Hand-over note: servo motor for a robot maker's single-axis drive

The customer builds level robot axes and wants an AC servo motor with built-in position feedback and no brake. They will take 60,000 a year. Their amplifier stays in its cabinet. It gives three phases at 200 V, 4.7 A rated and 16.9 A peak.

Ratings: 750 W; 2.39 N m at 3000 rpm; 8.36 N m peak; 6000 rpm at most, endless both ways.

The machine's interfaces are fixed:
- Flange 80 mm square, pilot 70 h7 and 3 mm high, four M6 socket-head screws on a 90 mm circle, driven from the motor's side.
- Shaft 19 h6, 40 mm long, with a 6 x 6 x 22 mm key in a 3.5 mm deep keyway open at the tip, and an M6 thread 10 mm deep in the end.
- Power plug held by two M2 screws 21 mm apart. Feedback plug held by two M2 screws at opposite corners of a 13 x 7.5 mm rectangle.

Room: at most 130 mm behind the mounting face, inside the 80 mm square. Stickers aside, only the feedback connection may stand out of it, by up to 15 mm on top. Mass at most 3 kg.

Their belt pulls on the shaft with up to 392 N, 35 mm in front of the mounting face. Thrust reaches 147 N either way.

Feedback: 1,048,576 counts a turn, on a 5 V supply and one RS-485 pair. The motor must start from any angle without a search movement first.

Rooms reach 40 °C, with dust and water jets. They ask for IP65 with both plugs on, except where the shaft comes out. Both sockets must arrive shut against dust. Clearances between winding and housing must suit a 2.5 kV impulse under IEC 60664-1, which means 1.5 mm.

**Design reasoning**

The rating is consistent: 2.39 N m at 314 rad/s is 750 W. The hard parts are the corners, where the mounting screws run past the stator, and the 200 V, which must still serve 6000 rpm.

**Between the stator and four bolt heads**

An M6 head is 10 mm wide and its centre lies 45 mm from the axis, so nothing of mine may pass a radius of 40 mm there. I want a stator 76 mm outside. That leaves 2 mm for housing wall and air together. One die casting for flange and frame saves a joint, but 1° of draft over 65.5 mm takes 1.1 mm, more than half of that room. So the frame is an extruded 6063 section without draft, sawn and bored. Its wall is 1.46 mm at the corner grooves and leaves the head 0.5 mm. A 12 mm washer will not fit, so the bolts go in bare.

The flange and the rear bracket have bosses, ribs and pockets, which suits die-cast A380 at 60,000 a year, with the fits turned afterwards. An encoder cover moulded in glass-filled PBT closes the rear. The four sections take 12.5, 65.5, 17 and 20 mm, 115 mm in all.

Four M4 x 85 screws run from the bracket through the frame and hold in 8.5 mm of flange thread. At 1.7 N m each pulls about 2.1 kN (1.7 / (0.2 x 0.004)). Together, with friction of 0.15 at 40 mm radius, they resist about 50 N m, against 8.36 N m peak.

**Torque from 47 mm of rotor**

The rotor is 47 mm across and the stack 44 mm long, with a 0.5 mm gap. Rated torque means 102 N at the rotor's surface, spread over 6500 mm², or 16 kPa; the peak is 55 kPa. That calls for strong magnets and a well-filled slot.

A one-piece stator ring would be wound by a needle through its slot mouths, and the needle needs a free lane in every slot. I split the ring into twelve stamped teeth instead, wind each in the open, and slide them together by round dovetails. Each coil has 41 turns of 0.75 mm wire. That is 18 mm² of copper in about 36 mm² of slot.

The number of turns is pinned from both sides. I estimate 0.54 N m per ampere, which gives 196 V between lines at 6000 rpm (0.54 / √3 x 628). One more turn passes 200 V. One fewer costs more of the peak torque, which I estimate at only 8.40 N m at 16.9 A before friction.

Four coils in series have 0.78 ohm when cold and about 1.05 ohm at 110 °C, so rated current makes about 70 W in the warm copper (3 x 4.7² x 1.05). At 10.6 A/mm² the wire needs a good path for its heat, so the winding is cast in filled epoxy out to the frame.

Eight poles keep the frequency at 400 Hz at top speed; ten would make it 500 Hz and heat the iron more. With twelve slots the rotor cogs every 15°. I therefore set the magnets in two rows, 7.5° apart, so that the main ripple of one row cancels the other's. Sixteen NdFeB magnets are glued to two sintered cores. A 0.2 mm stainless sleeve over them catches any chip before it reaches the gap.

The frame is shrunk onto the teeth with 0.09 mm. With the iron at an estimated 103 °C, the aluminium outgrows the steel by 0.07 mm (11e-6 x 83 x 76). A bore at the large end of H6 leaves almost nothing. A 2.5 mm dowel between frame and stator and the cast resin back the fit up. Alone, the dowel would press on the steel teeth with 64 MPa at peak torque (217 N on 4.5 x 0.75 mm), and on the frame, which holds more of it, with less; 6063-T6 yields at about 170. The dowel also clocks the bracket.

**Which bearing holds the shaft**

The belt's 392 N acts 43 mm in front of the front bearing's middle, and the bearings stand 77.5 mm apart. The rear one gets 218 N and the front one 610 N, so I take a sealed 6204 in front and a 6202 behind. Bending peaks at the front bearing: 16.9 N m on 20 mm is 21 MPa. With peak torque, and tripled for keyway, sharp steps and press fit, that makes about 70 MPa, against some 200 that C45 bears in endless rotating bending.

One bearing must fix the shaft lengthwise. The encoder disc runs 0.2 mm from its reading plate. Were the front bearing fixed, 95 mm of housing outgrowing the steel shaft would open that gap by about 0.08 mm when 80 K warmer. From the rear bearing it is 18 mm, and under 0.02 mm. So a plate with three M3 screws clamps the rear outer ring in the bracket, and a circlip backs the inner ring. The front ring floats on a wave washer of 90 N. Outward thrust beats it by 57 N (147 - 90), so the shaft then shifts by the rear bearing's end play and opens the disc's gap. Whether the sensor bears that has to be worked out; if not, the washer must press harder. Inward thrust and washer add up to 237 N on the smaller bearing, so I expect it to set the life.

**A million counts**

A magnet on the shaft's end with a chip behind it would be short and simple, but it gives one period a turn to divide into a million. A glass disc of 2048 lines needs each line divided by only 512, and 2048 x 512 is 1,048,576. Three more tracks tell the rotor's angle within 30 electrical degrees at power-up, so the first move has about 87% of its torque at worst (cos 30°).

The disc is centred on its locked hub and glued. At a track radius of 15 mm, 0.002 mm off centre is 28 arc seconds. The encoder board is shifted on its posts until the signals are right, then screwed and glued.

**Wires and water**

A ring-shaped board behind the coils joins them and takes the power socket's three pins. The socket is screwed to the frame and looks up through a notch in the bracket. Its earth lead ends under a screw on the frame's bare rear face. A five-wire harness runs from the encoder board to the socket on the cover, with a loop so that the cover can be lifted.

O-rings of 1 mm cord, squeezed by 0.2 mm, seal the flange, the cover and the encoder socket. A moulded seal surrounds the power socket, and sealant closes the joint of frame and bracket. Tape covers the power socket for transport and a rubber cap shuts the other.

**Order of assembly**

The frame goes onto the joined teeth hot. The board is soldered and the winding tested before the resin is poured. The bracket, with its bearing clamped, is pressed onto the finished rotor. Both then slide into the frame on its flange, and the tie screws close the housing. The encoder follows from behind, with the cover last. For repair, the cover comes off by four screws, and a window in the encoder base reaches the hub's set screw. The cast stator is replaced whole.

**Against the brief**

- Rated torque: to be tested. I estimate 2.54 N m at 4.7 A before friction and iron loss.
- Peak torque: narrowly missed by my estimate, at 8.40 N m before losses against 8.36. The 0.04 N m between them is 13 W at 3000 rpm, and iron and sealed bearings take more. A longer stack with fewer turns, which saturates less at the same voltage, has to be worked out before release, within the 15 mm and 0.3 kg still free. The model still has the 44 mm stack with 41 turns per coil.
- 6000 rpm: to be tested. Warm magnets leave 4 V of the supply, and use it up once they are 20 K cooler (0.11% per K), so the amplifier has to weaken the field, and little torque remains. The customer must be asked whether theirs can; if not, the winding has to change.
- Flange, shaft and plug interfaces: met in size, with pilot 70 x 3, holes on 90, shaft 19 x 40, key 6 x 6 x 22, M6 x 10, and M2 threads 21 apart and on 13 x 7.5 mm. The fits h7 and h6 have yet to be entered in the model's tolerances.
- Room: met, with 115 of 130 mm behind the face and 12.2 of 15 mm above the top.
- Mass: met, at 2.7 of 3 kg.
- Shaft loads: met for the shaft's own strength, at about 70 of 200 MPa. Bearing life and the cast bearing seats are to be tested, and the disc's gap under outward thrust has to be worked out.
- Counts, supply and start without a search: not met yet. The disc has the tracks for them, but the board's regulator, controller and line driver have still to be chosen, and the model lacks them. Accuracy is to be tested after that.
- 40 °C room: to be tested. I expect the encoder board near 100 °C. Its lamp and sensor stand 125 °C, but its small connector only 105 °C.
- IP65: to be tested.
- Impulse clearance: to be tested. The slot liners give 2.0 mm; the wire ends on their pins have 1.5 mm to the frame, through epoxy.
- Sockets shut on delivery: met. A tape that ended at the power socket's joint with the frame would stick on three sides only. So it runs 8 mm forward over the frame and ends 4.8 mm behind the opening (14 - 9.2), and sticks all round.
- 60,000 a year: the processes suit it; not costed.

design.py (build123d, millimetres) builds the pieces and their assembly, and ends with product, the parts list, where each made piece names the folder of its shop programs. Its other words: bodies: what moves as one, the first standing still; joins: how the copies of a body hold; joints: a tree, each at 0 in the pose drawn; cables: drawn only; order: each copy with the way it comes from, and how far; show: about six seconds of the product at work; stands: false if it is held, hung or bolted down; mounted: what a wall, door or bench holds; in_place: wound, tied or threaded where it sits; carries: the load of its use; yearly: how many are made in a year; spec: the ratings, loads, sizes and flows of such a product; drives: what moves each axis; tools: tool points with their payload; tolerances: datums, sizes and fits that matter, by piece. Part 1 of 2:

FILE: design.py
"""AC servo motor: 750 W, 200 V, 80 mm flange, 12 slots, 8 poles, 20-bit optical encoder, no brake.

Pieces are drawn with the motor's axis along z, pointing to the rear, and y up.
A size that ends in _AT is a station: so far behind the flange face.
"""

import functools
import math

from build123d import *


# Housing
SQUARE = 80
LOBE = 26  # from the middle of a flat to the wall of the corner groove
GROOVE_R = 7.5
BOLT_GROOVE_R = 6.5  # in flange and frame, where the groove clears the head of an M6 mounting bolt by 0.5
LOBE_R = 1.5
FRAME_AT, BRACKET_AT, COVER_AT, BODY_LENGTH = 12.5, 78, 95, 115
DRAFT, CORE_DRAFT = 1, 2
CAST_FILLET, ROOT_FILLET, LOBE_WALL = 1, 0.6, 1.7
STOCK = 0.5  # on cast faces that are machined
LEAD_IN = 0.4
SPIGOT_PLAY = 0.04
TIE_R, TIE_ANGLE = 42.5, 31.6
TIE_THREAD, TIE_HOLE, TIE_LENGTH = 4, 4.5, 85
RING_BORE, RING_CORD = 74, 1  # O-rings on the flange's and the cover's spigots
RING_GROOVE_WIDE, RING_GROOVE_DEEP = 1.4, 0.8

# Front flange: pilot 70 h7 and four M6 bolts on a 90 circle, the usual face of an 80 mm servo motor
FLANGE_T, FLANGE_R = 8, 7
PILOT_D, PILOT_H, PILOT_CHAMFER = 70, 3, 0.8
MOUNT_CIRCLE, MOUNT_HOLE = 90, 7
OPENING_D = 31
FLANGE_END, FLANGE_BOSS_END, FLANGE_RIB_END = 16, 13.5, 11.5  # spigot, bearing boss and ribs each keep 2 from the coils
FLANGE_RING_AT = 13.2  # O-ring groove
FLANGE_BOSS_D, FLANGE_ROOM_D, FLANGE_FLOOR, ROOM_STEP = 53, 71.4, 2.5, 0.3
FLANGE_RIBS, RIB_T = 8, 2.5
FLANGE_POCKET_FROM, FLANGE_POCKET_TO = 14, 18.5

# Frame
FRAME_LENGTH = BRACKET_AT - FRAME_AT
STATOR_SEAT_D, FRAME_LIP_D, FRAME_VOID_D = 76, 73.5, 72.5
PLUG_SCREW_AT, PLUG_SCREW_PITCH = 75, 21  # M2, for the power plug
PLUG_THREAD, PLUG_THREAD_DEEP = 2, 2.8
# One dowel in the frame's wall clocks both the stator and the bracket
DOWEL_D, DOWEL_LENGTH, DOWEL_DEEP, DOWEL_R, DOWEL_PLAY = 2.5, 20, 17.5, 38.5, 0.1
DOWEL_DRILL, REAM_RUN_OUT = 2.4, 0.6
EARTH_R, EARTH_ANGLE, TERMINAL_ANGLE, EARTH_SCREW_LENGTH = 40.2, 149.5, 5, 8  # on the frame's rear face

# Sealed bearings, bore x outside x width, with the inner ring's shoulder
FRONT_BEARING = (20, 47, 14, 28.6)
REAR_BEARING = (15, 35, 11, 21.4)  # 6202
FRONT_BEARING_AT = 1
REAR_BEARING_AT = 80
SEAT_PLAY = 0.02
BEARING_STEP, BEARING_SEAL_T, BEARING_SEAL_GAP = 1.2, 0.5, 0.8
WAVE_OD, WAVE_ID, WAVE_T, WAVE_HIGH = 46.6, 39.2, 0.6, 2.2  # as fitted
WAVE_PRESS = 0.2  # drawn so far into the bearing; free, it stands 3.3 high and so presses with 90 N
CLIP_T, CLIP_GROOVE, CLIP_SLOT = 1, 14.3, 1.1  # circlip DIN 471 15 x 1 behind the rear bearing
CLIP_BAND, CLIP_LUG, CLIP_LUG_W, CLIP_GAP, CLIP_HOLE = 2.2, 3.6, 3.4, 3.3, 1.7

# Rear bracket, from its front face
BRACKET_LENGTH = COVER_AT - BRACKET_AT
TIE_SEAT = 11
SPOT_FACE_D, SPOT_FACE = 7.3, 0.3  # bare seats, through which the tie screws earth the bracket
TIE_POCKET_R, TIE_POCKET_FROM = 3.8, 15
FRONT_SPIGOT_H, REAR_SPIGOT_H, REAR_SPIGOT_BORE = 2, 2.5, 70
BRACKET_ROOM_D, BRACKET_FLOOR = 70.6, 14
SEALING_LAND = 1.8  # of the joint face, round the front spigot
BEARING_BOSS_D, BEARING_PINCH = 43, 0.2  # the outer ring stands this much proud of its boss
BEARING_RELIEF_D, BEARING_RELIEF, ENCODER_PILOT_D = 29, 1, 24
RIB_TOP = 7.5
PLATE_SCREW_R, PLATE_SCREW_ANGLE, PLATE_BOSS_D = 21.5, 30, 8.5
PLATE_SCREW_LENGTH, PLATE_THREAD_END, BOSS_CORE_D, BOSS_CORE_FLOOR = 10, 10, 5.5, 13.5
EAR_R, SMALL_BOSS_D = 29, 6.8  # screws of the encoder base
BASE_PEG_Y, BASE_PEG_HOLE, PIN_HOLE_DEEP = 19.5, 3, 3  # clocks the encoder base
BRACKET_POCKET_FROM, TERMINAL_POCKET_FROM = 14.5, 16.5
M3, M3_HOLE, M3_COUNTERSINK, M3_DEEP = 3, 3.4, 6.72, 6

# Holding plate
PLATE_T, PLATE_BORE, PLATE_FLAT, PLATE_TIP, PLATE_CORNER_R = 3, 30, 20.5, 26, 4

# Stator
TEETH, STACK_AT, STACK = 12, 21, 44  # the die stacks each tooth to its length within 0.25, and leaves out or adds a sheet to suit
LAMINATION_T = 0.5
LAMINATIONS = round(STACK / LAMINATION_T)
STATOR_BORE, SHRINK_FIT = 48, 0.09  # the frame is shrunk onto the ring of teeth; at 103 C, rated load in a room of 40, heat takes 0.07 of the fit
TOOTH_W, SHOE_BACK, YOKE_FACE, SLOT_OPENING, SLOT_CORNER_R = 6.8, 25.2, 33.4, 1.8, 0.5
TONGUE_AT_R, TONGUE_R, TONGUE_OUT, TONGUE_PLAY = 36.3, 0.8, 0.5, 0.01
INTERLOCK_XS, INTERLOCK_D, INTERLOCK_H, INTERLOCK_FIT = (27, 31.5), 1.2, 0.3, 0.02
PEG_R, PEG_LONG, PEG_WIDE, PEG_H, PEG_PLAY = 34.6, 1.8, 1.2, 1.5, 0.15  # its slot lies along the tooth, out of the flux's way
BED_H, BED_R = 2.6, 1
OUTER_WALL_R, OUTER_WALL_W, OUTER_WALL_H = 35.3, 16, 7.5
INNER_WALL_R, INNER_WALL_W, INNER_WALL_H = 24.2, 11.4, 5.8
PIN_BLOCK_FROM, PIN_BLOCK_W, PIN_BLOCK_H, WRAP_NOTCH_W = 33.05, 6.6, 5.2, 7.6
# Any path from wire to iron is 2 long at least: round the liner's end, or through the lap of its flaps (IEC 60664-1 asks 1.5 for 2.5 kV)
LINER_T, LINER_R, LINER_OVER, FLAP_PLAY = 0.2, 0.3, 1.8, 0.03
LAP_FROM, LAP_TO = 25.9, 28.4
WIRE_D, TURNS = 0.75, 41  # in layers of 9, 8, 9, 8, 5 and 2; four coils in series have 0.78 ohm, and give 0.54 N m for each ampere when warm
COIL_FROM, COIL_ROWS, ROW_PITCH, FIRST_ROW, ROW_STEP = 25.6, 9, 0.82, 2.75, 0.22
COIL_PIN_X, COIL_PIN_Y, COIL_PIN_D, COIL_PIN_LENGTH, COIL_PIN_DEEP, COIL_PIN_FIT = 34, 2.3, 0.8, 7.5, 3, 0.05
RESIN_MOUTH_R, RESIN_STEP_R, RESIN_RIM_H = 24.4, 27.2, 4  # the resin steps back round the flange's boss and spigot
STACK_END = STACK_AT + STACK
HALF_PITCH = 180 / TEETH

# Connection board
BOARD_T, PIN_OVER = 1.6, 0.9
RING_BOARD_AT = STACK_END + OUTER_WALL_H
RING_BOARD_OD, RING_BOARD_ID, COIL_PIN_HOLE = 71, 49, 1.2
RESIN_CAP_H = 1.3  # covers the solder joints
PHASE_PIN_Y, PHASE_PIN_PITCH, PHASE_PIN_D, PHASE_HOLE = 26.2, 5.08, 1, 1.4

# Power socket under its tape
POWER_X = 1.5
NOTCH_W, NOTCH_DEEP, NOTCH_LEAD_IN, NOTCH_LEAD_ANGLE = 26.6, 9.2, 1.5, 20
NECK_W, NECK_T, NECK_TOP, NECK_FROM = 24, 6.6, 39.5, 30.5
POWER_SCREW_PITCH, POWER_SCREW_Y, POWER_SCREW_LENGTH, M2, M2_HOLE = 35, 35.4, 8, 2, 2.2
POWER_EAR_W, POWER_EAR_T, EAR_POCKET_R, EAR_POCKET_DEEP = 4.2, 4.5, 2.6, 6.6
SEAL_WALL, SEAL_H, SEAL_FROM = 1.6, 2, POWER_SCREW_Y + POWER_EAR_W / 2
CONTACT_PITCH, EARTH_LEAD_D = 3.7, 1.7
TERMINAL_W, TERMINAL_T, TERMINAL_LENGTH, BARREL_D, BARREL_LENGTH = 5.5, 0.8, 9.5, 3.2, 4.5  # ring terminal of the earth lead
LOCK_WASHER_D, LOCK_WASHER_T = 5.6, 1  # DIN 7980, M3
NECK_AT = BRACKET_AT + NOTCH_DEEP / 2
TAPE_L, TAPE_R, TAPE_X, FILM_T = 40, 0.5, 3.5, 0.1
TAPE_FORWARD, TAPE_BACK = 8, 14  # from the joint, over frame and bracket, so that the tape sticks all round the socket
LABEL_L, LABEL_W, LABEL_R, LABEL_AT = 39, 26, 2, 47

# Shaft: end 19 h6 x 40, key 6 x 6 to DIN 6885, centre thread M6 x 10
SHAFT_D, SHAFT_OUT = 19, 40
KEY_W, KEY_LENGTH, KEYWAY_DEEP, KEYWAY_LENGTH, KEY_CHAMFER = 6, 22, 3.5, 26, 0.3
KEY_ANGLE, KEY_FIT = 135, 0.02  # keyway 6 P9
END_THREAD, END_THREAD_DEEP = 6, 10
COLLAR_D, CORE_SEAT_D, REAR_COLLAR_D, TAIL_D = 27, 24, 20, 8
BEARING_FIT, CORE_FIT, SLIP_FIT = 0.01, 0.03, 0.02
TAIL_AT, SHAFT_END, CENTRE_DEEP = 94.5, 104, 2.2
TAIL_RELIEF_D = 7.6  # takes the grinding wheel's corner, so that the hub's shim lies flat on its shoulder; as wide as the circlip's groove
FLAT_DEEP, FLAT_W = 0.6, 5  # for the hub's set screw

# Rotor
POLES, STAGGER = 8, 7.5
ROW_LENGTH = STACK / 2
CORE_D, CORE_RIB_W, CORE_RIB_H = 40, 1.5, 0.8
DOG_R, DOG_D, DOG_H, DOG_DRAFT, DOG_PLAY = 16, 3.5, 1.2, 10, 0.1
GLUE_LINE = 0.05
MAGNET_MID, MAGNET_EDGE = 3.1, 1.2
SLEEVE_D, SLEEVE_T, SLEEVE_PLAY = 47, 0.2, 0.2
BALANCE_T, BALANCE_FIT = 3, 0.07  # the aluminium rings are shrunk on, and stay tight on a hot rotor
BALANCE_BORE = CORE_SEAT_D + CORE_FIT - BALANCE_FIT
SLEEVE_LENGTH, BALANCE_D = STACK + 2 * BALANCE_T, SLEEVE_D - 2 * SLEEVE_T - SLEEVE_PLAY
CLIP_AT = REAR_BEARING_AT + REAR_BEARING[2]

# Diameter, start and end of each step of the shaft
SHAFT_STEPS = [
    (SHAFT_D, -SHAFT_OUT, 0),
    (FRONT_BEARING[0] + BEARING_FIT, 0, FRONT_BEARING_AT + FRONT_BEARING[2]),
    (COLLAR_D, FRONT_BEARING_AT + FRONT_BEARING[2], STACK_AT - BALANCE_T),
    (CORE_SEAT_D + CORE_FIT, STACK_AT - BALANCE_T, STACK_END + BALANCE_T + 1),
    (REAR_COLLAR_D, STACK_END + BALANCE_T + 1, REAR_BEARING_AT),
    (REAR_BEARING[0] + BEARING_FIT, REAR_BEARING_AT, TAIL_AT),
    (TAIL_D - SLIP_FIT, TAIL_AT, SHAFT_END),
]

# Encoder
SHIM_D, SHIM_T = 14, 0.5  # the hub stops on it; it is chosen in steps of 0.05 to give the disc its gap
HUB_AT = TAIL_AT + SHIM_T
HUB_D, HUB_FLANGE_D, HUB_FLANGE_T, HUB_LENGTH = 15, 20, 1.2, 9.6
DISC_D, DISC_BORE, DISC_T, DISC_AT, TRACK_R = 36, 12, 1, 103.2, 15
DISC_FLOAT, READER_FLOAT = 0.1, 0.3  # how far disc and board can be shifted each way while they are aligned
HUB_ROOT_R = 0.2  # at the foot of the hub's pilot; the disc stays clear of it over its whole float
HUB_PILOT_D = DISC_BORE - 2 * (DISC_FLOAT + HUB_ROOT_R)
HUB_SEAT = DISC_AT - HUB_AT
SET_SCREW_AT, SET_SCREW_LENGTH = 99.5, 4
DISC_GAP, SLIT_SIZE, SLIT_T = 0.2, 4.6, 0.5
RECEIVER_SIZE, RECEIVER_T, RECEIVER_RIM = 6, 1.5, 0.2
ENCODER_BOARD_AT = DISC_AT + DISC_T + DISC_GAP + SLIT_T + RECEIVER_T
ENCODER_D, BASE_WALL, BASE_H = 51, 2, ENCODER_BOARD_AT - COVER_AT
BASE_PILOT_H, BASE_PILOT_BORE, EAR_W, KEY_WINDOW_W = 1.5, 21, 8, 6
POST_R, POST_ANGLE, POST_D = 22.4, 60, 5.2
TAPPING_D, TAPPING_LENGTH, TAPPING_PILOT, TAPPING_HOLE = 2.2, 6.5, 1.8, 2.4
BOARD_HOLE = TAPPING_D + 2 * READER_FLOAT
STAGE_HOLE_R, STAGE_HOLE_ANGLE, STAGE_HOLE = 21, 150, 1.5  # for the pins of the stage that aligns the board
LAMP_D, LAMP_H, LAMP_LENS, LAMP_SEAT, LAMP_WELL_D, LAMP_WELL_H = 4.7, 3.4, 1.2, 3, 8.6, 6
LAMP_FLANGE_D, LAMP_FLANGE_T, LAMP_TAB, LAMP_TAB_ANGLE, LAMP_BORE = 5.5, 0.4, 1, 135, 5.95  # JEDEC TO-46: flange 5.31 to 5.84, tab to 1.17 wide
LAMP_LEAD_D, LAMP_LEAD_PITCH, LAMP_LEAD_R, LAMP_LEAD_DROP, LAMP_HOLE = 0.5, 2.54, 20.5, 0.6, 0.8
HEADER_Y, HEADER_W, HEADER_DEEP, HEADER_H = -21.5, 9.5, 4, 4.25  # JST GH, five ways
HARNESS_WIRES, HARNESS_PITCH, HARNESS_H, PLUG_OUT, PLUG_GRIP = 5, 1.25, 2.4, 2, 0.04

# Encoder cover, from its front face
COVER_LENGTH = BODY_LENGTH - COVER_AT
COVER_INSET, COVER_EDGE_R = 0.3, 0.6
COVER_SCREW_X, COVER_SCREW_Y, COVER_SEAT = 22.7, 35.5, 13
COVER_POCKET_R = 3.2
COVER_WALL, COVER_PLAY, COVER_HOLE, COVER_SCREW_LENGTH = 2.2, 0.4, 3.6, 20
COVER_THREAD_DEEP = 7
LOBE_CORES = ((17.6, 36.6, 2.4), (22, 35.8, 4))  # x, y and diameter of the holes that keep the lobes' walls even

# Encoder socket and its dust cap
SOCKET_X, SOCKET_AT, SOCKET_PAD = -13.5, 106, 39.8
SOCKET_L, SOCKET_W, SOCKET_T = 18.8, 15.8, 2
SHROUD_L, SHROUD_W, SHROUD_H = 16.6, 11.6, 9.8
CAVITY_L, CAVITY_W, CROSS_L, CROSS_W, SOCKET_KEY = 13, 3.2, 6, 8.4, 1.8
SOCKET_STEM_D, SOCKET_STEM, SOCKET_SCREW_X, SOCKET_SCREW_Y = 9, 6, 6.5, 5
CAP_L, CAP_W, CAP_SKIRT_H, CAP_R = 21, 18, 5, 2.5
CROWN_L, CROWN_W, CAP_H, CROWN_R, CROWN_EDGE_R = 19.6, 14.6, 11.4, 3.2, 2.6
PIP_D, PIP_H = 6.5, 1
CAP_GRIP, PAD_BURIED, STEM_PLAY = 0.4, 1, 0.2
SOCKET_PILOT_DEEP, SOCKET_RIB_W, SOCKET_RIB_DEEP = 5.5, 5.5, 7


def polar(r, angle):
    return r * math.cos(math.radians(angle)), r * math.sin(math.radians(angle))


def quartered(x, y):
    """A point and its three repeats round the square."""
    return [(x, y), (-y, x), (-x, -y), (y, -x)]


TIE_POINTS = quartered(*polar(TIE_R, TIE_ANGLE))
MOUNT_POINTS = quartered(*polar(MOUNT_CIRCLE / 2, 45))
COVER_POINTS = quartered(COVER_SCREW_X, COVER_SCREW_Y)
PLATE_POINTS = [polar(PLATE_SCREW_R, PLATE_SCREW_ANGLE + 120 * k) for k in range(3)]
POST_POINTS = [polar(POST_R, POST_ANGLE + 120 * k) for k in range(3)]
EAR_POINTS = [(EAR_R, 0), (-EAR_R, 0)]
EARTH_POINT = polar(EARTH_R, EARTH_ANGLE)
DOWEL_POINT = polar(DOWEL_R, HALF_PITCH)
BASE_PEG_POINT = (0, BASE_PEG_Y)
POWER_SCREW_POINTS = [(POWER_X + side * POWER_SCREW_PITCH / 2, POWER_SCREW_Y) for side in (-1, 1)]
COIL_PIN_POINTS = [(COIL_PIN_X, side * COIL_PIN_Y) for side in (-1, 1)]
INTERLOCK_POINTS = [(x, 0) for x in INTERLOCK_XS]
STAGE_POINTS = [polar(STAGE_HOLE_R, STAGE_HOLE_ANGLE + turn) for turn in (0, 180)]
POWER_THREAD_DEEP, EARTH_THREAD_DEEP = POWER_SCREW_LENGTH - POWER_EAR_T + 1, EARTH_SCREW_LENGTH - TERMINAL_T
PLUG_SCREW_XS = [POWER_X - PLUG_SCREW_PITCH / 2, POWER_X + PLUG_SCREW_PITCH / 2]
PHASE_POINTS = [(POWER_X + k * PHASE_PIN_PITCH, PHASE_PIN_Y) for k in (-1, 0, 1)]
LAMP_POINTS = [(LAMP_LEAD_R, side * LAMP_LEAD_PITCH / 2) for side in (-1, 1)]
SOCKET_SCREWS = [(-SOCKET_SCREW_X, -SOCKET_SCREW_Y), (SOCKET_SCREW_X, SOCKET_SCREW_Y)]
TOOTH_ANGLES = [HALF_PITCH * (2 * k + 1) for k in range(TEETH)]
SOCKET_PLANE = Plane((SOCKET_X, SOCKET_PAD, SOCKET_AT - COVER_AT), x_dir=(1, 0, 0), z_dir=(0, 1, 0))


def level(z):
    return Plane.XY.offset(z)


def half_section(*points):
    """A sketch of (radius, z) points, to revolve about z."""
    with BuildSketch(Plane.XZ) as section:
        Polygon(*points, align=None)
    return section.sketch


def ring(outside, bore, start, end):
    return half_section((bore / 2, start), (outside / 2, start), (outside / 2, end), (bore / 2, end))


def discs(points, d, z):
    with BuildSketch(level(z)) as circles:
        with Locations(*points):
            Circle(d / 2)
    return circles.sketch


def body_outline(z, inset=0, groove_r=GROOVE_R):
    """The square with a groove in each corner that all four sections share."""
    with BuildSketch(level(z)) as outline:
        Rectangle(SQUARE - 2 * inset, SQUARE - 2 * inset)
        with Locations(*quartered(LOBE - inset + SQUARE / 4, LOBE - inset + SQUARE / 4)):
            RectangleRounded(SQUARE / 2, SQUARE / 2, groove_r + inset, mode=Mode.SUBTRACT)
        fillet([v for v in outline.vertices() if max(abs(v.X), abs(v.Y)) > SQUARE / 2 - inset - 0.01], LOBE_R - inset)
    return outline.sketch


def lobe_pockets(z, inner_r, start, end, tie_side, lobes=4):
    """Cores that keep the walls even: in so many of the eight lobes, outside inner_r, from start to end along the flat."""
    with BuildSketch(level(z)) as pockets:
        with PolarLocations(0, lobes, 270, 90 * lobes):
            with Locations((SQUARE / 2 - LOBE_WALL, start if tie_side else -end)):
                Rectangle(SQUARE / 4, end - start, align=(Align.MAX, Align.MIN))
        Circle(inner_r, mode=Mode.SUBTRACT)
        fillet(pockets.vertices(), 1)
    return pockets.sketch


def edges_at(part, z):
    return part.edges().filter_by(lambda edge: abs(edge.bounding_box().min.Z - z) + abs(edge.bounding_box().max.Z - z) < 0.01)


def drafted_body(start, end, inset=0, groove_r=GROOVE_R):
    """A length of that outline which narrows to the rear, so that it leaves its die."""
    with BuildPart() as body:
        extrude(body_outline(start, inset, groove_r), amount=end - start)
        draft(body.faces().sort_by(Axis.Z)[1:-1], level(start), DRAFT)
    return body.part


# ---------------------------------------------------------------- housing


@functools.cache
def flange_casting():
    """The front flange as it leaves the die, which parts at the flange face."""
    top = FLANGE_END + STOCK
    with BuildPart() as casting:
        with BuildSketch(level(-STOCK)):
            RectangleRounded(SQUARE, SQUARE, FLANGE_R)
        extrude(amount=FLANGE_T + STOCK, taper=DRAFT)
        add(drafted_body(-STOCK, FRAME_AT + STOCK, groove_r=BOLT_GROOVE_R))
        extrude(discs([(0, 0)], STATOR_SEAT_D + 2 * STOCK, FRAME_AT + STOCK), amount=FLANGE_END - FRAME_AT, taper=CORE_DRAFT)
        extrude(discs([(0, 0)], PILOT_D + 2 * STOCK, -STOCK), amount=STOCK - PILOT_H, taper=CORE_DRAFT)
        # pockets between the ribs that carry the bearing boss
        with BuildSketch(level(top)) as pockets:
            Circle(FLANGE_ROOM_D / 2)
            Circle(FLANGE_BOSS_D / 2, mode=Mode.SUBTRACT)
            with PolarLocations(FLANGE_ROOM_D / 2, FLANGE_RIBS):
                Rectangle(FLANGE_ROOM_D / 2, RIB_T, mode=Mode.SUBTRACT)
            fillet(pockets.vertices(), 2)
        extrude(amount=FLANGE_FLOOR - top, taper=CORE_DRAFT, mode=Mode.SUBTRACT)
        fillet(edges_at(casting, FLANGE_FLOOR), CAST_FILLET)
        # boss and ribs step down, clear of the coil ends
        outer, inner, lean = FLANGE_ROOM_D / 2 + ROOM_STEP, FLANGE_BOSS_D / 2 - ROOM_STEP, math.tan(math.radians(CORE_DRAFT))
        boss = FLANGE_BOSS_END + STOCK
        revolve(half_section(
            (0, top), (outer, top), (outer - lean * (top - FLANGE_RIB_END), FLANGE_RIB_END),
            (inner + lean * (boss - FLANGE_RIB_END), FLANGE_RIB_END), (inner, boss), (0, boss)), Axis.Z, mode=Mode.SUBTRACT)
        joint, land = FRAME_AT + STOCK, STATOR_SEAT_D / 2 + STOCK + 0.1
        extrude(lobe_pockets(joint, land, FLANGE_POCKET_FROM, LOBE - LOBE_WALL, False), amount=FLANGE_FLOOR + STOCK - joint, taper=CORE_DRAFT, mode=Mode.SUBTRACT)
        extrude(lobe_pockets(joint, land, FLANGE_POCKET_FROM, FLANGE_POCKET_TO, True), amount=FLANGE_FLOOR + STOCK - joint, taper=CORE_DRAFT, mode=Mode.SUBTRACT)
        # cores of the bearing seat, the shaft's opening and the bolt holes
        seat_floor = FRONT_BEARING_AT - WAVE_HIGH + STOCK
        extrude(discs([(0, 0)], FRONT_BEARING[1] - STOCK, top), amount=seat_floor - top, taper=1.5, mode=Mode.SUBTRACT)
        extrude(discs([(0, 0)], OPENING_D, -PILOT_H), amount=seat_floor + PILOT_H, taper=CORE_DRAFT, mode=Mode.SUBTRACT)
        extrude(discs(MOUNT_POINTS, MOUNT_HOLE - STOCK, FLANGE_T), amount=-FLANGE_T - STOCK, taper=CORE_DRAFT, mode=Mode.SUBTRACT)
        extrude(discs(TIE_POINTS, 0.78 * TIE_THREAD, joint), amount=-joint - STOCK, taper=DRAFT, mode=Mode.SUBTRACT)
    return casting.part


def make_front_flange():
    pilot, spigot, seat = PILOT_D / 2, (STATOR_SEAT_D - SPIGOT_PLAY) / 2, (FRONT_BEARING[1] + SEAT_PLAY) / 2
    groove, seat_floor = STATOR_SEAT_D / 2 - RING_GROOVE_DEEP, FRONT_BEARING_AT - WAVE_HIGH
    with BuildPart() as flange:
        add(flange_casting())
        # flange face and pilot, which are masked from the paint and stay bright
        revolve(half_section((pilot - PILOT_CHAMFER, -PILOT_H), (pilot, PILOT_CHAMFER - PILOT_H), (pilot, 0), (SQUARE, 0), (SQUARE, -PILOT_H)), Axis.Z, mode=Mode.SUBTRACT)
        # joint face, spigot with its O-ring groove, and bearing seat
        revolve(half_section(
            (0, seat_floor), (seat, seat_floor), (seat, FLANGE_BOSS_END - LEAD_IN), (seat + LEAD_IN, FLANGE_BOSS_END),
            (FLANGE_BOSS_D / 2 + 1, FLANGE_BOSS_END), (FLANGE_BOSS_D / 2 + 1, FLANGE_END), (spigot - LEAD_IN, FLANGE_END), (spigot, FLANGE_END - LEAD_IN),
            (spigot, FLANGE_RING_AT + RING_GROOVE_WIDE), (groove, FLANGE_RING_AT + RING_GROOVE_WIDE), (groove, FLANGE_RING_AT), (spigot, FLANGE_RING_AT),
            (spigot, FRAME_AT), (SQUARE, FRAME_AT), (SQUARE, 2 * FLANGE_END), (0, 2 * FLANGE_END)), Axis.Z, mode=Mode.SUBTRACT)
        extrude(discs(MOUNT_POINTS, MOUNT_HOLE, 0), amount=FLANGE_T, mode=Mode.SUBTRACT)
        extrude(discs(TIE_POINTS, TIE_THREAD, 0), amount=FRAME_AT, mode=Mode.SUBTRACT)
    return flange.part


def make_frame():
    seat, lip, shoulder = STATOR_SEAT_D / 2, FRAME_LIP_D / 2, STACK_END - FRAME_AT
    with BuildPart() as frame:
        extrude(body_outline(0, groove_r=BOLT_GROOVE_R), amount=FRAME_LENGTH)
        extrude(discs(TIE_POINTS, TIE_HOLE, 0), amount=FRAME_LENGTH, mode=Mode.SUBTRACT)
        # the stator's seat ends at a shoulder; the lip behind it centres the bracket
        revolve(half_section(
            (0, 0), (seat + LEAD_IN, 0), (seat, LEAD_IN), (seat, shoulder), (lip, shoulder),
            (lip, FRAME_LENGTH - LEAD_IN), (lip + LEAD_IN, FRAME_LENGTH), (0, FRAME_LENGTH)), Axis.Z, mode=Mode.SUBTRACT)
        with BuildSketch(Plane.XZ.offset(-SQUARE / 2)):
            with Locations(*[(x, PLUG_SCREW_AT - FRAME_AT) for x in PLUG_SCREW_XS]):
                Circle(PLUG_THREAD / 2)
        extrude(amount=PLUG_THREAD_DEEP, mode=Mode.SUBTRACT)
        # in the bare rear face: the dowel's hole, which runs on past the shoulder, and threads for power socket and earth
        extrude(discs([DOWEL_POINT], DOWEL_DRILL, FRAME_LENGTH), amount=-DOWEL_DEEP - REAM_RUN_OUT, mode=Mode.SUBTRACT)
        extrude(discs([DOWEL_POINT], DOWEL_D, FRAME_LENGTH), amount=-DOWEL_DEEP, mode=Mode.SUBTRACT)
        extrude(discs(POWER_SCREW_POINTS, M2, FRAME_LENGTH), amount=-POWER_THREAD_DEEP, mode=Mode.SUBTRACT)
        extrude(discs([EARTH_POINT], M3, FRAME_LENGTH), amount=-EARTH_THREAD_DEEP, mode=Mode.SUBTRACT)
    return frame.part


def tie_pockets(z):
    """Room for the heads of the tie screws, open to the flat and to the groove."""
    x, y = TIE_POINTS[0]
    with BuildSketch(level(z)) as pockets:
        with BuildSketch(mode=Mode.PRIVATE) as pocket:
            inner = x - TIE_POCKET_R
            Polygon((inner, SQUARE / 2), (inner, y - TIE_POCKET_R + 0.4), (SQUARE / 2 + 2, TIE_POCKET_FROM - 1.3), (SQUARE / 2 + 2, SQUARE / 2), align=None)
            fillet(pocket.vertices().group_by(Axis.X)[0].sort_by(Axis.Y)[0], TIE_POCKET_R)
        with PolarLocations(0, 4):
            add(pocket.sketch)
    return pockets.sketch


def terminal_pockets():
    """Cores in the bracket's wall: the power socket's notch, flared for its seal, and room for its ears."""
    front, floor, flare = -FRONT_SPIGOT_H - STOCK, BRACKET_LENGTH - COVER_THREAD_DEEP, math.tan(math.radians(NOTCH_LEAD_ANGLE))
    with BuildPart() as pockets:
        with BuildSketch(level(front)):
            with Locations((POWER_X, SQUARE / 2)):
                Rectangle(NOTCH_W + 0.2, SQUARE / 3)
        extrude(amount=NOTCH_DEEP - front, taper=DRAFT)
        with BuildSketch(level(-STOCK)):
            with Locations((POWER_X, SQUARE / 2)):
                Rectangle(NOTCH_W + 2 * flare * (NOTCH_LEAD_IN + STOCK), SQUARE / 4)
        extrude(amount=NOTCH_LEAD_IN + STOCK, taper=NOTCH_LEAD_ANGLE)
        with BuildSketch(level(front)):
            with Locations((POWER_X, POWER_SCREW_Y + EAR_POCKET_R)):
                RectangleRounded(POWER_SCREW_PITCH + 2 * EAR_POCKET_R, SQUARE / 5, EAR_POCKET_R, align=(Align.CENTER, Align.MAX))
        extrude(amount=EAR_POCKET_DEEP - front, taper=DRAFT)
        # the two upper lobes are cored from the room; one of them holds the earth screw
        with BuildSketch(level(front)):
            with PolarLocations(0, 2, 90, 180), Locations((SQUARE / 2 - LOBE_WALL, -TERMINAL_POCKET_FROM)):
                RectangleRounded(SQUARE / 5, LOBE - LOBE_WALL - TERMINAL_POCKET_FROM, EAR_POCKET_R, align=(Align.MAX, Align.MAX))
        extrude(amount=floor - front, taper=CORE_DRAFT)
        # bosses keep the cover's threads there blind, and so the room sealed
        extrude(discs(COVER_POINTS[:2], SMALL_BOSS_D, floor), amount=EAR_POCKET_DEEP - floor, taper=CORE_DRAFT, mode=Mode.SUBTRACT)
    return pockets.part


@functools.cache
def bracket_casting():
    """The rear bracket as it leaves the die, which parts at the front face."""
    front, rear, boss_face = -FRONT_SPIGOT_H - STOCK, BRACKET_LENGTH + STOCK, REAR_BEARING_AT - BRACKET_AT - STOCK
    seat_floor = REAR_BEARING_AT - BRACKET_AT + REAR_BEARING[2] - STOCK
    with BuildPart() as casting:
        add(drafted_body(-STOCK, rear))
        extrude(discs([(0, 0)], FRAME_LIP_D + 2 * STOCK, -STOCK), amount=-FRONT_SPIGOT_H, taper=CORE_DRAFT)
        extrude(discs([(0, 0)], RING_BORE + 2 * STOCK, rear), amount=REAR_SPIGOT_H, taper=CORE_DRAFT)
        extrude(discs([(0, 0)], REAR_SPIGOT_BORE - STOCK, rear + REAR_SPIGOT_H), amount=-REAR_SPIGOT_H, taper=CORE_DRAFT, mode=Mode.SUBTRACT)
        extrude(discs([(0, 0)], BRACKET_ROOM_D, front), amount=BRACKET_FLOOR - front, taper=CORE_DRAFT, mode=Mode.SUBTRACT)
        # bearing boss with the three bosses of the holding plate's screws
        extrude(discs([(0, 0)], BEARING_BOSS_D, BRACKET_FLOOR), amount=boss_face - BRACKET_FLOOR, taper=CORE_DRAFT)
        extrude(discs(PLATE_POINTS, PLATE_BOSS_D, BRACKET_FLOOR), amount=boss_face - BRACKET_FLOOR, taper=CORE_DRAFT)
        # ribs to the wall, and bosses for the encoder base
        with BuildSketch(level(BRACKET_FLOOR)):
            with PolarLocations(EAR_R - 1, 3, PLATE_SCREW_ANGLE):
                Rectangle(15, RIB_T + STOCK)
            with Locations(*EAR_POINTS):
                Circle(SMALL_BOSS_D / 2)
        extrude(amount=RIB_TOP - BRACKET_FLOOR, taper=CORE_DRAFT)
        fillet(edges_at(casting, BRACKET_FLOOR), ROOT_FILLET)
        add(terminal_pockets(), mode=Mode.SUBTRACT)
        land = FRAME_LIP_D / 2 + SEALING_LAND
        extrude(lobe_pockets(-STOCK, land, BRACKET_POCKET_FROM, LOBE - LOBE_WALL, False, lobes=2), amount=BRACKET_LENGTH - COVER_THREAD_DEEP + STOCK, taper=CORE_DRAFT, mode=Mode.SUBTRACT)
        # cores of the bearing seat, the encoder's pilot, the three bosses and the tie screws
        extrude(discs([(0, 0)], REAR_BEARING[1] - STOCK, boss_face), amount=seat_floor - boss_face, taper=CORE_DRAFT, mode=Mode.SUBTRACT)
        extrude(discs([(0, 0)], BEARING_RELIEF_D, seat_floor), amount=BEARING_RELIEF + STOCK, taper=CORE_DRAFT, mode=Mode.SUBTRACT)
        extrude(discs([(0, 0)], ENCODER_PILOT_D - STOCK, seat_floor), amount=rear - seat_floor, taper=CORE_DRAFT, mode=Mode.SUBTRACT)
        extrude(discs(PLATE_POINTS, BOSS_CORE_D, rear), amount=BOSS_CORE_FLOOR - rear, taper=CORE_DRAFT, mode=Mode.SUBTRACT)
        extrude(tie_pockets(rear), amount=TIE_SEAT + SPOT_FACE - rear, taper=DRAFT, mode=Mode.SUBTRACT)
        extrude(discs(TIE_POINTS, TIE_HOLE - STOCK, -STOCK), amount=TIE_SEAT + SPOT_FACE + STOCK, taper=CORE_DRAFT, mode=Mode.SUBTRACT)
    return casting.part


def make_rear_bracket():
    spigot, seat, pilot = (FRAME_LIP_D - SPIGOT_PLAY) / 2, (REAR_BEARING[1] + SEAT_PLAY) / 2, ENCODER_PILOT_D / 2
    boss_face = REAR_BEARING_AT - BRACKET_AT + BEARING_PINCH
    seat_floor = REAR_BEARING_AT - BRACKET_AT + REAR_BEARING[2]
    boss_reach, rear, top = PLATE_SCREW_R + PLATE_BOSS_D / 2 + STOCK, BRACKET_LENGTH, BRACKET_LENGTH + REAR_SPIGOT_H
    with BuildPart() as bracket:
        add(bracket_casting())
        # front: joint face, spigot, face of the boss, bearing seat and the encoder's pilot bore
        revolve(half_section(
            (0, -2 * FRONT_SPIGOT_H), (SQUARE, -2 * FRONT_SPIGOT_H), (SQUARE, 0), (spigot, 0), (spigot, LEAD_IN - FRONT_SPIGOT_H), (spigot - LEAD_IN, -FRONT_SPIGOT_H),
            (boss_reach, -FRONT_SPIGOT_H), (boss_reach, boss_face), (seat + LEAD_IN, boss_face), (seat, boss_face + LEAD_IN), (seat, seat_floor),
            (pilot, seat_floor), (pilot, top), (0, top)), Axis.Z, mode=Mode.SUBTRACT)
        # rear: the encoder's face, and the spigot and sealing face of the cover
        revolve(half_section(
            (pilot, rear - LEAD_IN), (pilot + LEAD_IN, rear), (REAR_SPIGOT_BORE / 2, rear), (REAR_SPIGOT_BORE / 2, top), (RING_BORE / 2 - LEAD_IN, top), (RING_BORE / 2, top - LEAD_IN),
            (RING_BORE / 2, rear), (SQUARE, rear), (SQUARE, 2 * top), (pilot, 2 * top)), Axis.Z, mode=Mode.SUBTRACT)
        extrude(discs(TIE_POINTS, TIE_HOLE, 0), amount=TIE_SEAT, mode=Mode.SUBTRACT)
        extrude(discs(TIE_POINTS, SPOT_FACE_D, TIE_SEAT), amount=SPOT_FACE, mode=Mode.SUBTRACT)
        extrude(discs(PLATE_POINTS, M3, 0), amount=PLATE_THREAD_END, mode=Mode.SUBTRACT)
        extrude(discs(COVER_POINTS, M3, rear), amount=-COVER_THREAD_DEEP - 1, mode=Mode.SUBTRACT)
        extrude(discs(EAR_POINTS, M3, rear), amount=-M3_DEEP, mode=Mode.SUBTRACT)
        extrude(discs([DOWEL_POINT], DOWEL_D + DOWEL_PLAY, 0), amount=PIN_HOLE_DEEP, mode=Mode.SUBTRACT)
        extrude(discs([BASE_PEG_POINT], BASE_PEG_HOLE, rear), amount=-PIN_HOLE_DEEP, mode=Mode.SUBTRACT)
    return bracket.part


def make_holding_plate():
    with BuildPart() as plate:
        with BuildSketch() as outline:
            RegularPolygon(PLATE_FLAT, 3, major_radius=False, rotation=PLATE_SCREW_ANGLE)
            Circle(PLATE_TIP, mode=Mode.INTERSECT)
            fillet(outline.vertices(), PLATE_CORNER_R)
            Circle(PLATE_BORE / 2, mode=Mode.SUBTRACT)
        extrude(amount=PLATE_T)
        # the three countersunk heads centre and clock it
        with Locations(*[Location((x, y, 0), (180, 0, 0)) for x, y in PLATE_POINTS]):
            CounterSinkHole(M3_HOLE / 2, M3_COUNTERSINK / 2, counter_sink_angle=90)
    return plate.part


def cover_room():
    """The encoder's room, with the step for the O-ring at its mouth."""
    mouth, ceiling = (RING_BORE + COVER_PLAY) / 2, COVER_LENGTH - COVER_WALL
    with BuildPart() as room:
        revolve(half_section(
            (0, 0), (RING_BORE / 2 + RING_GROOVE_WIDE, 0), (RING_BORE / 2 + RING_GROOVE_WIDE, RING_GROOVE_DEEP), (mouth, RING_GROOVE_DEEP),
            (mouth - ceiling * math.tan(math.radians(DRAFT)), ceiling), (0, ceiling)), Axis.Z)
        fillet(edges_at(room, ceiling), CAST_FILLET)
    return room.part


def socket_pad():
    with BuildSketch(SOCKET_PLANE) as pad:
        RectangleRounded(CAP_L - 1, CAP_W - 1.4, CAP_R)
    return pad.sketch


def socket_holes():
    """The hole for the socket's stem with its O-ring's step, and two blind holes for its screws."""
    with BuildPart() as holes:
        with BuildSketch(SOCKET_PLANE):
            Circle(SOCKET_STEM_D / 2 + RING_GROOVE_WIDE)
        extrude(amount=-RING_GROOVE_DEEP)
        with BuildSketch(SOCKET_PLANE):
            Circle(SOCKET_STEM_D / 2 + STEM_PLAY)
        extrude(amount=-SOCKET_RIB_DEEP - 2, taper=DRAFT / 2)
        with BuildSketch(SOCKET_PLANE):
            with Locations(*SOCKET_SCREWS):
                Circle(TAPPING_PILOT / 2)
        extrude(amount=-SOCKET_PILOT_DEEP)
    return holes.part


def make_encoder_cover():
    ceiling = COVER_LENGTH - COVER_WALL
    (small_x, small_y, small_d), (large_x, large_y, large_d) = LOBE_CORES
    with BuildPart() as cover:
        add(drafted_body(0, COVER_LENGTH, COVER_INSET))
        fillet(cover.edges().group_by(Axis.Z)[-1], COVER_EDGE_R)
        # pockets for the heads of its four screws
        with BuildSketch(level(COVER_LENGTH)):
            reach = 8 - COVER_POCKET_R
            with Locations(*quartered(COVER_SCREW_X + reach, COVER_SCREW_Y + reach)):
                RectangleRounded(16, 16, COVER_POCKET_R)
        extrude(amount=COVER_SEAT - COVER_LENGTH, taper=DRAFT, mode=Mode.SUBTRACT)
        add(cover_room(), mode=Mode.SUBTRACT)
        extrude(discs(COVER_POINTS, COVER_HOLE, 0), amount=COVER_SEAT, taper=DRAFT / 2, mode=Mode.SUBTRACT)
        # the lobes are cored; under the socket only as far as its screw leaves room
        small, large = quartered(small_y, small_x), quartered(large_y, large_x)
        for points, d, deep in ((quartered(small_x, small_y), small_d, COVER_SEAT - 1), (small[:1] + small[2:], small_d, COVER_SEAT + 2),
                                (large[:1] + large[2:], large_d, ceiling), (large[1:2], large_d, COVER_SEAT + 1)):
            extrude(discs(points, d, 0), amount=deep, taper=DRAFT / 2, mode=Mode.SUBTRACT)
        # level pad for the socket, and a rib inside that keeps the hole of its inner screw blind
        extrude(socket_pad(), amount=-PAD_BURIED)
        with BuildSketch(level(ceiling)):
            with Locations((SOCKET_X + SOCKET_SCREW_X, SOCKET_PAD - SOCKET_RIB_DEEP)):
                RectangleRounded(SOCKET_RIB_W, SOCKET_RIB_DEEP - PAD_BURIED, CAST_FILLET, align=(Align.CENTER, Align.MIN))
        extrude(amount=REAR_SPIGOT_H + STOCK - ceiling, taper=DRAFT)
        add(socket_holes(), mode=Mode.SUBTRACT)
    return cover.part


def make_dust_cap():
    with BuildPart() as cap:
        with BuildSketch():
            RectangleRounded(CAP_L, CAP_W, CAP_R)
        extrude(amount=CAP_SKIRT_H, taper=CORE_DRAFT)
        with BuildSketch(level(CAP_SKIRT_H)):
            RectangleRounded(CROWN_L, CROWN_W, CROWN_R)
        extrude(amount=CAP_H - CAP_SKIRT_H, taper=2 * CORE_DRAFT)
        fillet(cap.edges().group_by(Axis.Z)[-1], CROWN_EDGE_R)
        fillet(cap.faces().filter_by(Plane.XY).sort_by(Axis.Z)[1].outer_wire().edges(), 0.45)
        with BuildSketch(Plane.XZ):
            with BuildLine():
                pip = TangentArc((0, CAP_H + PIP_H), (PIP_D / 2, CAP_H), tangent=(1, 0))
                Polyline(pip @ 1, (0, CAP_H), pip @ 0)
            make_face()
        revolve(axis=Axis.Z)
        # the skirt clears the socket's flange and screws; the crown grips its shroud
        with BuildSketch():
            RectangleRounded(SOCKET_L + 0.2, SOCKET_W + 0.2, 1.6)
        extrude(amount=CAP_SKIRT_H - 1, taper=DRAFT, mode=Mode.SUBTRACT)
        with BuildSketch():
            RectangleRounded(SHROUD_L - CAP_GRIP, SHROUD_W - CAP_GRIP, 1)
        extrude(amount=SHROUD_H + 0.2, taper=DRAFT / 2, mode=Mode.SUBTRACT)
    return cap.part


def make_rating_label():
    with BuildPart() as label:
        with BuildSketch():
            RectangleRounded(LABEL_L, LABEL_W, LABEL_R)
        extrude(amount=FILM_T)
    return label.part


def make_socket_tape():
    """Level on the frame, and bent at the joint to follow the bracket's draft."""
    drop = TAPE_BACK * math.tan(math.radians(DRAFT))
    with BuildPart() as tape:
        with BuildSketch(Plane.YZ.offset(-TAPE_L / 2)):
            Polygon((-TAPE_BACK, -drop), (0, 0), (TAPE_FORWARD, 0), (TAPE_FORWARD, FILM_T), (0, FILM_T), (-TAPE_BACK, FILM_T - drop), align=None)
        extrude(amount=TAPE_L)
        fillet(tape.edges().filter_by(Axis.Z), TAPE_R)
    return tape.part


# ---------------------------------------------------------------- stator


def sector(outside, bore, z=0):
    """One tooth's share of a ring; the tooth points along x."""
    with BuildSketch(level(z)) as share:
        Polygon((0, 0), polar(outside, -HALF_PITCH), polar(outside, HALF_PITCH), align=None)
        Circle(outside / 2, mode=Mode.INTERSECT)
        Circle(bore / 2, mode=Mode.SUBTRACT)
    return share.sketch


def tooth_outline():
    with BuildSketch() as tooth:
        add(sector(STATOR_SEAT_D + SHRINK_FIT, STATOR_BORE))
        with GridLocations(0, TOOTH_W + 10, 1, 2):
            with Locations(((SHOE_BACK + YOKE_FACE) / 2, 0)):
                RectangleRounded(YOKE_FACE - SHOE_BACK, 10, SLOT_CORNER_R, mode=Mode.SUBTRACT)
        with PolarLocations(STATOR_BORE / 2, 2, -HALF_PITCH, 4 * HALF_PITCH):
            Rectangle(6, SLOT_OPENING, mode=Mode.SUBTRACT)
        # A round dovetail, 1.6 wide on a neck of 1.25, locks each tooth to the next.
        with PolarLocations(TONGUE_AT_R, 1, HALF_PITCH), Locations((0, TONGUE_OUT)):
            Circle(TONGUE_R)
        with PolarLocations(TONGUE_AT_R, 1, -HALF_PITCH), Locations((0, TONGUE_OUT)):
            Circle(TONGUE_R + TONGUE_PLAY, mode=Mode.SUBTRACT)
        # notch for the frame's dowel
        with Locations((DOWEL_R, 0)):
            Circle((DOWEL_D + DOWEL_PLAY) / 2, mode=Mode.SUBTRACT)
    return tooth.sketch


@functools.cache
def make_lamination():
    with BuildPart() as lamination:
        with BuildSketch():
            add(tooth_outline())
            with Locations((PEG_R, 0)):
                SlotOverall(PEG_LONG, PEG_WIDE, mode=Mode.SUBTRACT)
        extrude(amount=LAMINATION_T)
        # two half-shears: the die presses their pegs into the pits of the next sheet
        extrude(discs(INTERLOCK_POINTS, INTERLOCK_D + INTERLOCK_FIT, LAMINATION_T), amount=INTERLOCK_H)
        extrude(discs(INTERLOCK_POINTS, INTERLOCK_D, 0), amount=INTERLOCK_H, mode=Mode.SUBTRACT)
    return lamination.part


@functools.cache
def make_insulator():
    with BuildPart() as insulator:
        # the bed that the wire is wound over, higher than the liners' ends
        with BuildSketch(Plane.YZ.offset(SHOE_BACK - 0.3)) as bed:
            Rectangle(TOOTH_W, BED_H, align=(Align.CENTER, Align.MIN))
            fillet(bed.vertices().group_by(Axis.Y)[-1], BED_R)
        extrude(amount=YOKE_FACE - SHOE_BACK + 0.6)
        # the walls that keep the coil off the frame and out of the bore
        with BuildSketch():
            Circle(OUTER_WALL_R)
            with Locations((YOKE_FACE, 0)):
                Rectangle(10, OUTER_WALL_W, align=(Align.MIN, Align.CENTER), mode=Mode.INTERSECT)
        extrude(amount=OUTER_WALL_H, taper=DRAFT / 2)
        with BuildSketch():
            with Locations((SHOE_BACK, 0)):
                Rectangle(5, INNER_WALL_W, align=(Align.MAX, Align.CENTER))
            Circle(INNER_WALL_R, mode=Mode.SUBTRACT)
        extrude(amount=INNER_WALL_H, taper=DRAFT / 2)
        # a block for the two coil pins, and a notch above it for the wire's wraps; the wall's ends carry the board
        with BuildSketch():
            with Locations((PIN_BLOCK_FROM, 0)):
                Rectangle(COIL_PIN_X - PIN_BLOCK_FROM, PIN_BLOCK_W, align=(Align.MIN, Align.CENTER))
        extrude(amount=PIN_BLOCK_H, taper=DRAFT / 2)
        with BuildSketch(level(OUTER_WALL_H)):
            with Locations((COIL_PIN_X, 0)):
                Rectangle(5, WRAP_NOTCH_W)
        extrude(amount=PIN_BLOCK_H - OUTER_WALL_H, taper=DRAFT, mode=Mode.SUBTRACT)
        extrude(discs(COIL_PIN_POINTS, COIL_PIN_D - COIL_PIN_FIT, PIN_BLOCK_H), amount=-COIL_PIN_DEEP, mode=Mode.SUBTRACT)
        # underneath: its peg, and pits that clear the last sheet's half-shears
        with BuildSketch():
            with Locations((PEG_R, 0)):
                SlotOverall(PEG_LONG - PEG_PLAY, PEG_WIDE - PEG_PLAY)
        extrude(amount=-PEG_H, taper=CORE_DRAFT)
        extrude(discs(INTERLOCK_POINTS, INTERLOCK_D + 4 * PEG_PLAY, 0), amount=INTERLOCK_H + PEG_PLAY, taper=CORE_DRAFT, mode=Mode.SUBTRACT)
    return insulator.part


def beside_slot_middle(x, off):
    """The point at x that lies so far from the slot's middle line, on the tooth's side."""
    return x, (x * math.sin(math.radians(HALF_PITCH)) - off) / math.cos(math.radians(HALF_PITCH))


def liner_corners(deep):
    """So deep under the liner's outside: short flap, shoe, flank of the tooth, yoke, long flap."""
    shoe, yoke, flank, slant = SHOE_BACK + deep, YOKE_FACE - deep, TOOTH_W / 2 + deep, deep * math.sin(math.radians(HALF_PITCH))
    return [
        *[beside_slot_middle(x, LINER_T + 2 * FLAP_PLAY + deep) for x in (LAP_TO + slant, shoe)],
        (shoe, flank), (yoke, flank),
        *[beside_slot_middle(x, FLAP_PLAY + deep) for x in (yoke, LAP_FROM + slant)],
    ]


@functools.cache
def make_slot_liner():
    """Wraps one side of a coil, and so also parts it from the next phase. Its creased flaps are held open for winding."""
    with BuildPart() as liner:
        with BuildSketch():
            with BuildLine():
                outside, inside = liner_corners(0), liner_corners(LINER_T)
                FilletPolyline(*outside, radius=LINER_R + LINER_T)
                FilletPolyline(*inside, radius=LINER_R)
                Line(outside[0], inside[0])
                Line(outside[-1], inside[-1])
            make_face()
        extrude(amount=STACK / 2 + LINER_OVER, both=True)
    return liner.part


def coil_row(row, hollow=True):
    """The turns that lie at one distance from the bore; the slot widens outward, and so do they."""
    wide, long, build = TOOTH_W + 2 * LINER_T, STACK + 2 * BED_H, FIRST_ROW + row * ROW_STEP
    with BuildSketch(Plane.YZ.offset(COIL_FROM + row * ROW_PITCH)) as turns:
        RectangleRounded(wide + 2 * build, long + 2 * build, BED_R + build)
        if hollow:
            RectangleRounded(wide, long, BED_R, mode=Mode.SUBTRACT)
    return turns.sketch


def wire_wraps(hollow=True):
    with BuildSketch(level(STACK / 2 + PIN_BLOCK_H)) as wraps:
        with Locations(*COIL_PIN_POINTS):
            Circle(COIL_PIN_D / 2 + WIRE_D)
            if hollow:
                Circle(COIL_PIN_D / 2, mode=Mode.SUBTRACT)
    return wraps.sketch

@functools.cache
def make_coil():
    # the turns are drawn as one body
    with BuildPart() as coil:
        for row in range(COIL_ROWS):
            extrude(coil_row(row), amount=ROW_PITCH)
        # the winder wraps start and finish twice round their pins
        extrude(wire_wraps(), amount=2 * WIRE_D)
    return coil.part


@functools.cache
def make_coil_pin():
    with BuildPart() as pin:
        Cylinder(COIL_PIN_D / 2, COIL_PIN_LENGTH, align=(Align.CENTER, Align.CENTER, Align.MIN))
        chamfer(pin.edges().filter_by(GeomType.CIRCLE), COIL_PIN_D / 3)
    return pin.part


def make_stator_resin():
    """Cast under vacuum round a mandrel: it fills the slots to their mouths and the coil ends out to the frame, and buries the connection board."""
    board, top = STACK / 2 + OUTER_WALL_H, OUTER_WALL_H + BOARD_T + RESIN_CAP_H
    with BuildPart() as share:
        for outer, inner, high in ((STATOR_SEAT_D / 2, INNER_WALL_R, RESIN_RIM_H), (OUTER_WALL_R, INNER_WALL_R, INNER_WALL_H), (OUTER_WALL_R, RESIN_STEP_R, OUTER_WALL_H)):
            extrude(sector(2 * outer, 2 * inner, -STACK / 2), amount=-high)
        extrude(sector(FRAME_LIP_D, 2 * INNER_WALL_R, STACK / 2), amount=top)
        extrude(sector(RING_BOARD_OD, RING_BOARD_ID, board), amount=BOARD_T, mode=Mode.SUBTRACT)
        with BuildSketch():
            add(sector(2 * YOKE_FACE, 2 * RESIN_MOUTH_R))
            add(tooth_outline(), mode=Mode.SUBTRACT)
        extrude(amount=STACK / 2, both=True)
        # what soaks in between wires and liners is left out
        with Locations((SHOE_BACK, 0)):
            Box(YOKE_FACE - SHOE_BACK, SQUARE, STACK + 2 * LINER_OVER, align=(Align.MIN, Align.CENTER, Align.CENTER), mode=Mode.SUBTRACT)
        for row in range(COIL_ROWS):
            extrude(coil_row(row, hollow=False), amount=ROW_PITCH, mode=Mode.SUBTRACT)
        extrude(wire_wraps(hollow=False), amount=2 * WIRE_D, mode=Mode.SUBTRACT)
        for flip in (0, 180):
            add(Rot(X=flip) * Pos(Z=STACK / 2) * make_insulator(), mode=Mode.SUBTRACT)
        extrude(discs(COIL_PIN_POINTS, COIL_PIN_D, STACK / 2 + PIN_BLOCK_H - COIL_PIN_DEEP), amount=COIL_PIN_LENGTH, mode=Mode.SUBTRACT)
    with BuildPart() as resin:
        with PolarLocations(0, TEETH, HALF_PITCH):
            add(share.part.solids().sort_by(SortBy.VOLUME)[-1])
        extrude(discs(PHASE_POINTS, PHASE_PIN_D, board - PIN_OVER), amount=top, mode=Mode.SUBTRACT)
    return resin.part


def coil_pin_points(tooth):
    """Where the pins with start and finish of that tooth's coil meet the connection board."""
    off = math.degrees(math.atan2(COIL_PIN_Y, COIL_PIN_X))
    return [polar(math.hypot(COIL_PIN_X, COIL_PIN_Y), TOOTH_ANGLES[tooth] + side * off) for side in (-1, 1)]


def make_connection_board():
    with BuildPart() as board:
        revolve(ring(RING_BOARD_OD, RING_BOARD_ID, 0, BOARD_T), Axis.Z)
        extrude(discs([p for tooth in range(TEETH) for p in coil_pin_points(tooth)], COIL_PIN_HOLE, 0), amount=BOARD_T, mode=Mode.SUBTRACT)
        extrude(discs(PHASE_POINTS, PHASE_HOLE, 0), amount=BOARD_T, mode=Mode.SUBTRACT)
    return board.part


def make_power_socket():
    """Its ears are screwed to the frame's rear face at z = 0; its mouth looks up through the bracket's notch."""
    neck_z = NECK_AT - BRACKET_AT
    with BuildPart() as socket:
        with BuildSketch(Plane.XZ.offset(-NECK_FROM)):
            with Locations((0, neck_z)):
                RectangleRounded(NECK_W, NECK_T, 0.6)
        extrude(amount=NECK_FROM - NECK_TOP)
        with Locations((0, SEAL_FROM, neck_z)):
            Box(NECK_W + 1.6, 1, NECK_T + 1.6, align=(Align.CENTER, Align.MAX, Align.CENTER))  # ledge under the seal
        with BuildSketch():
            with Locations((0, POWER_SCREW_Y)):
                SlotCenterToCenter(POWER_SCREW_PITCH, POWER_EAR_W)
                with GridLocations(POWER_SCREW_PITCH, 0, 2, 1):
                    Circle(M2_HOLE / 2, mode=Mode.SUBTRACT)
        extrude(amount=POWER_EAR_T)
        # six ways: earth, U, V, W, and two that a brake would take; one key slot
        with BuildSketch(Plane.XZ.offset(-NECK_TOP)):
            with Locations((0, neck_z)):
                with GridLocations(CONTACT_PITCH, 0, 6, 1):
                    Rectangle(2, 3.2)
                with Locations((2 * CONTACT_PITCH, NECK_T / 3)):
                    Rectangle(1, 0.8)
        extrude(amount=6, mode=Mode.SUBTRACT)
        # the phases' pins stand free of the body, where an iron reaches their joints
        for x in (x - POWER_X for x, _ in PHASE_POINTS):
            with BuildLine() as pin:
                FilletPolyline((x, PHASE_PIN_Y, RING_BOARD_AT - PIN_OVER - BRACKET_AT), (x, PHASE_PIN_Y, neck_z), (x, NECK_FROM, neck_z), radius=1.5 * PHASE_PIN_D)
            sweep(discs([(x, PHASE_PIN_Y)], PHASE_PIN_D, RING_BOARD_AT - PIN_OVER - BRACKET_AT), path=pin.line)
    return socket.part


def make_socket_seal():
    end, side, joint = NECK_W / 2 + SEAL_WALL, NECK_T / 2 + SEAL_WALL, NOTCH_DEEP / 2
    foot = end + NOTCH_LEAD_IN * math.tan(math.radians(NOTCH_LEAD_ANGLE))
    with BuildPart() as seal:
        with BuildSketch():
            RectangleRounded(2 * end, 2 * side, 0.6)
            # two feet on the frame's side fill the flare of the bracket's notch, and are squeezed like the rest
            Polygon((end, joint - NOTCH_LEAD_IN), (foot, joint), (foot, side), (-foot, side), (-foot, joint), (-end, joint - NOTCH_LEAD_IN), align=None)
            RectangleRounded(NECK_W - 0.1, NECK_T - 0.1, 0.6, mode=Mode.SUBTRACT)
        extrude(amount=SEAL_H)
    return seal.part


def make_earth_terminal():
    with BuildPart() as terminal:
        with BuildSketch():
            Circle(TERMINAL_W / 2)
            Rectangle(TERMINAL_LENGTH - 1, BARREL_D - 0.8, align=(Align.MIN, Align.CENTER))
            Circle(M3 / 2 + 0.1, mode=Mode.SUBTRACT)
        extrude(amount=TERMINAL_T)
        with BuildSketch(Plane.YZ.offset(TERMINAL_LENGTH)):
            with Locations((0, BARREL_D / 2 + 0.1)):
                Circle(BARREL_D / 2)
                Circle(EARTH_LEAD_D / 2 + 0.05, mode=Mode.SUBTRACT)
        extrude(amount=-BARREL_LENGTH)
    return terminal.part


# ---------------------------------------------------------------- rotor


def shaft_profile():
    """(radius, z) from tip to tail; each step has a lead-in on the side that its part comes from."""
    points, collar = [], SHAFT_STEPS.index(max(SHAFT_STEPS))
    for k, (d, start, end) in enumerate(SHAFT_STEPS):
        points += [(d / 2 - LEAD_IN, start), (d / 2, start + LEAD_IN)] if k < collar else [(d / 2, start)]
        points += [(d / 2, end - LEAD_IN), (d / 2 - LEAD_IN, end)] if k > collar else [(d / 2, end)]
    return points
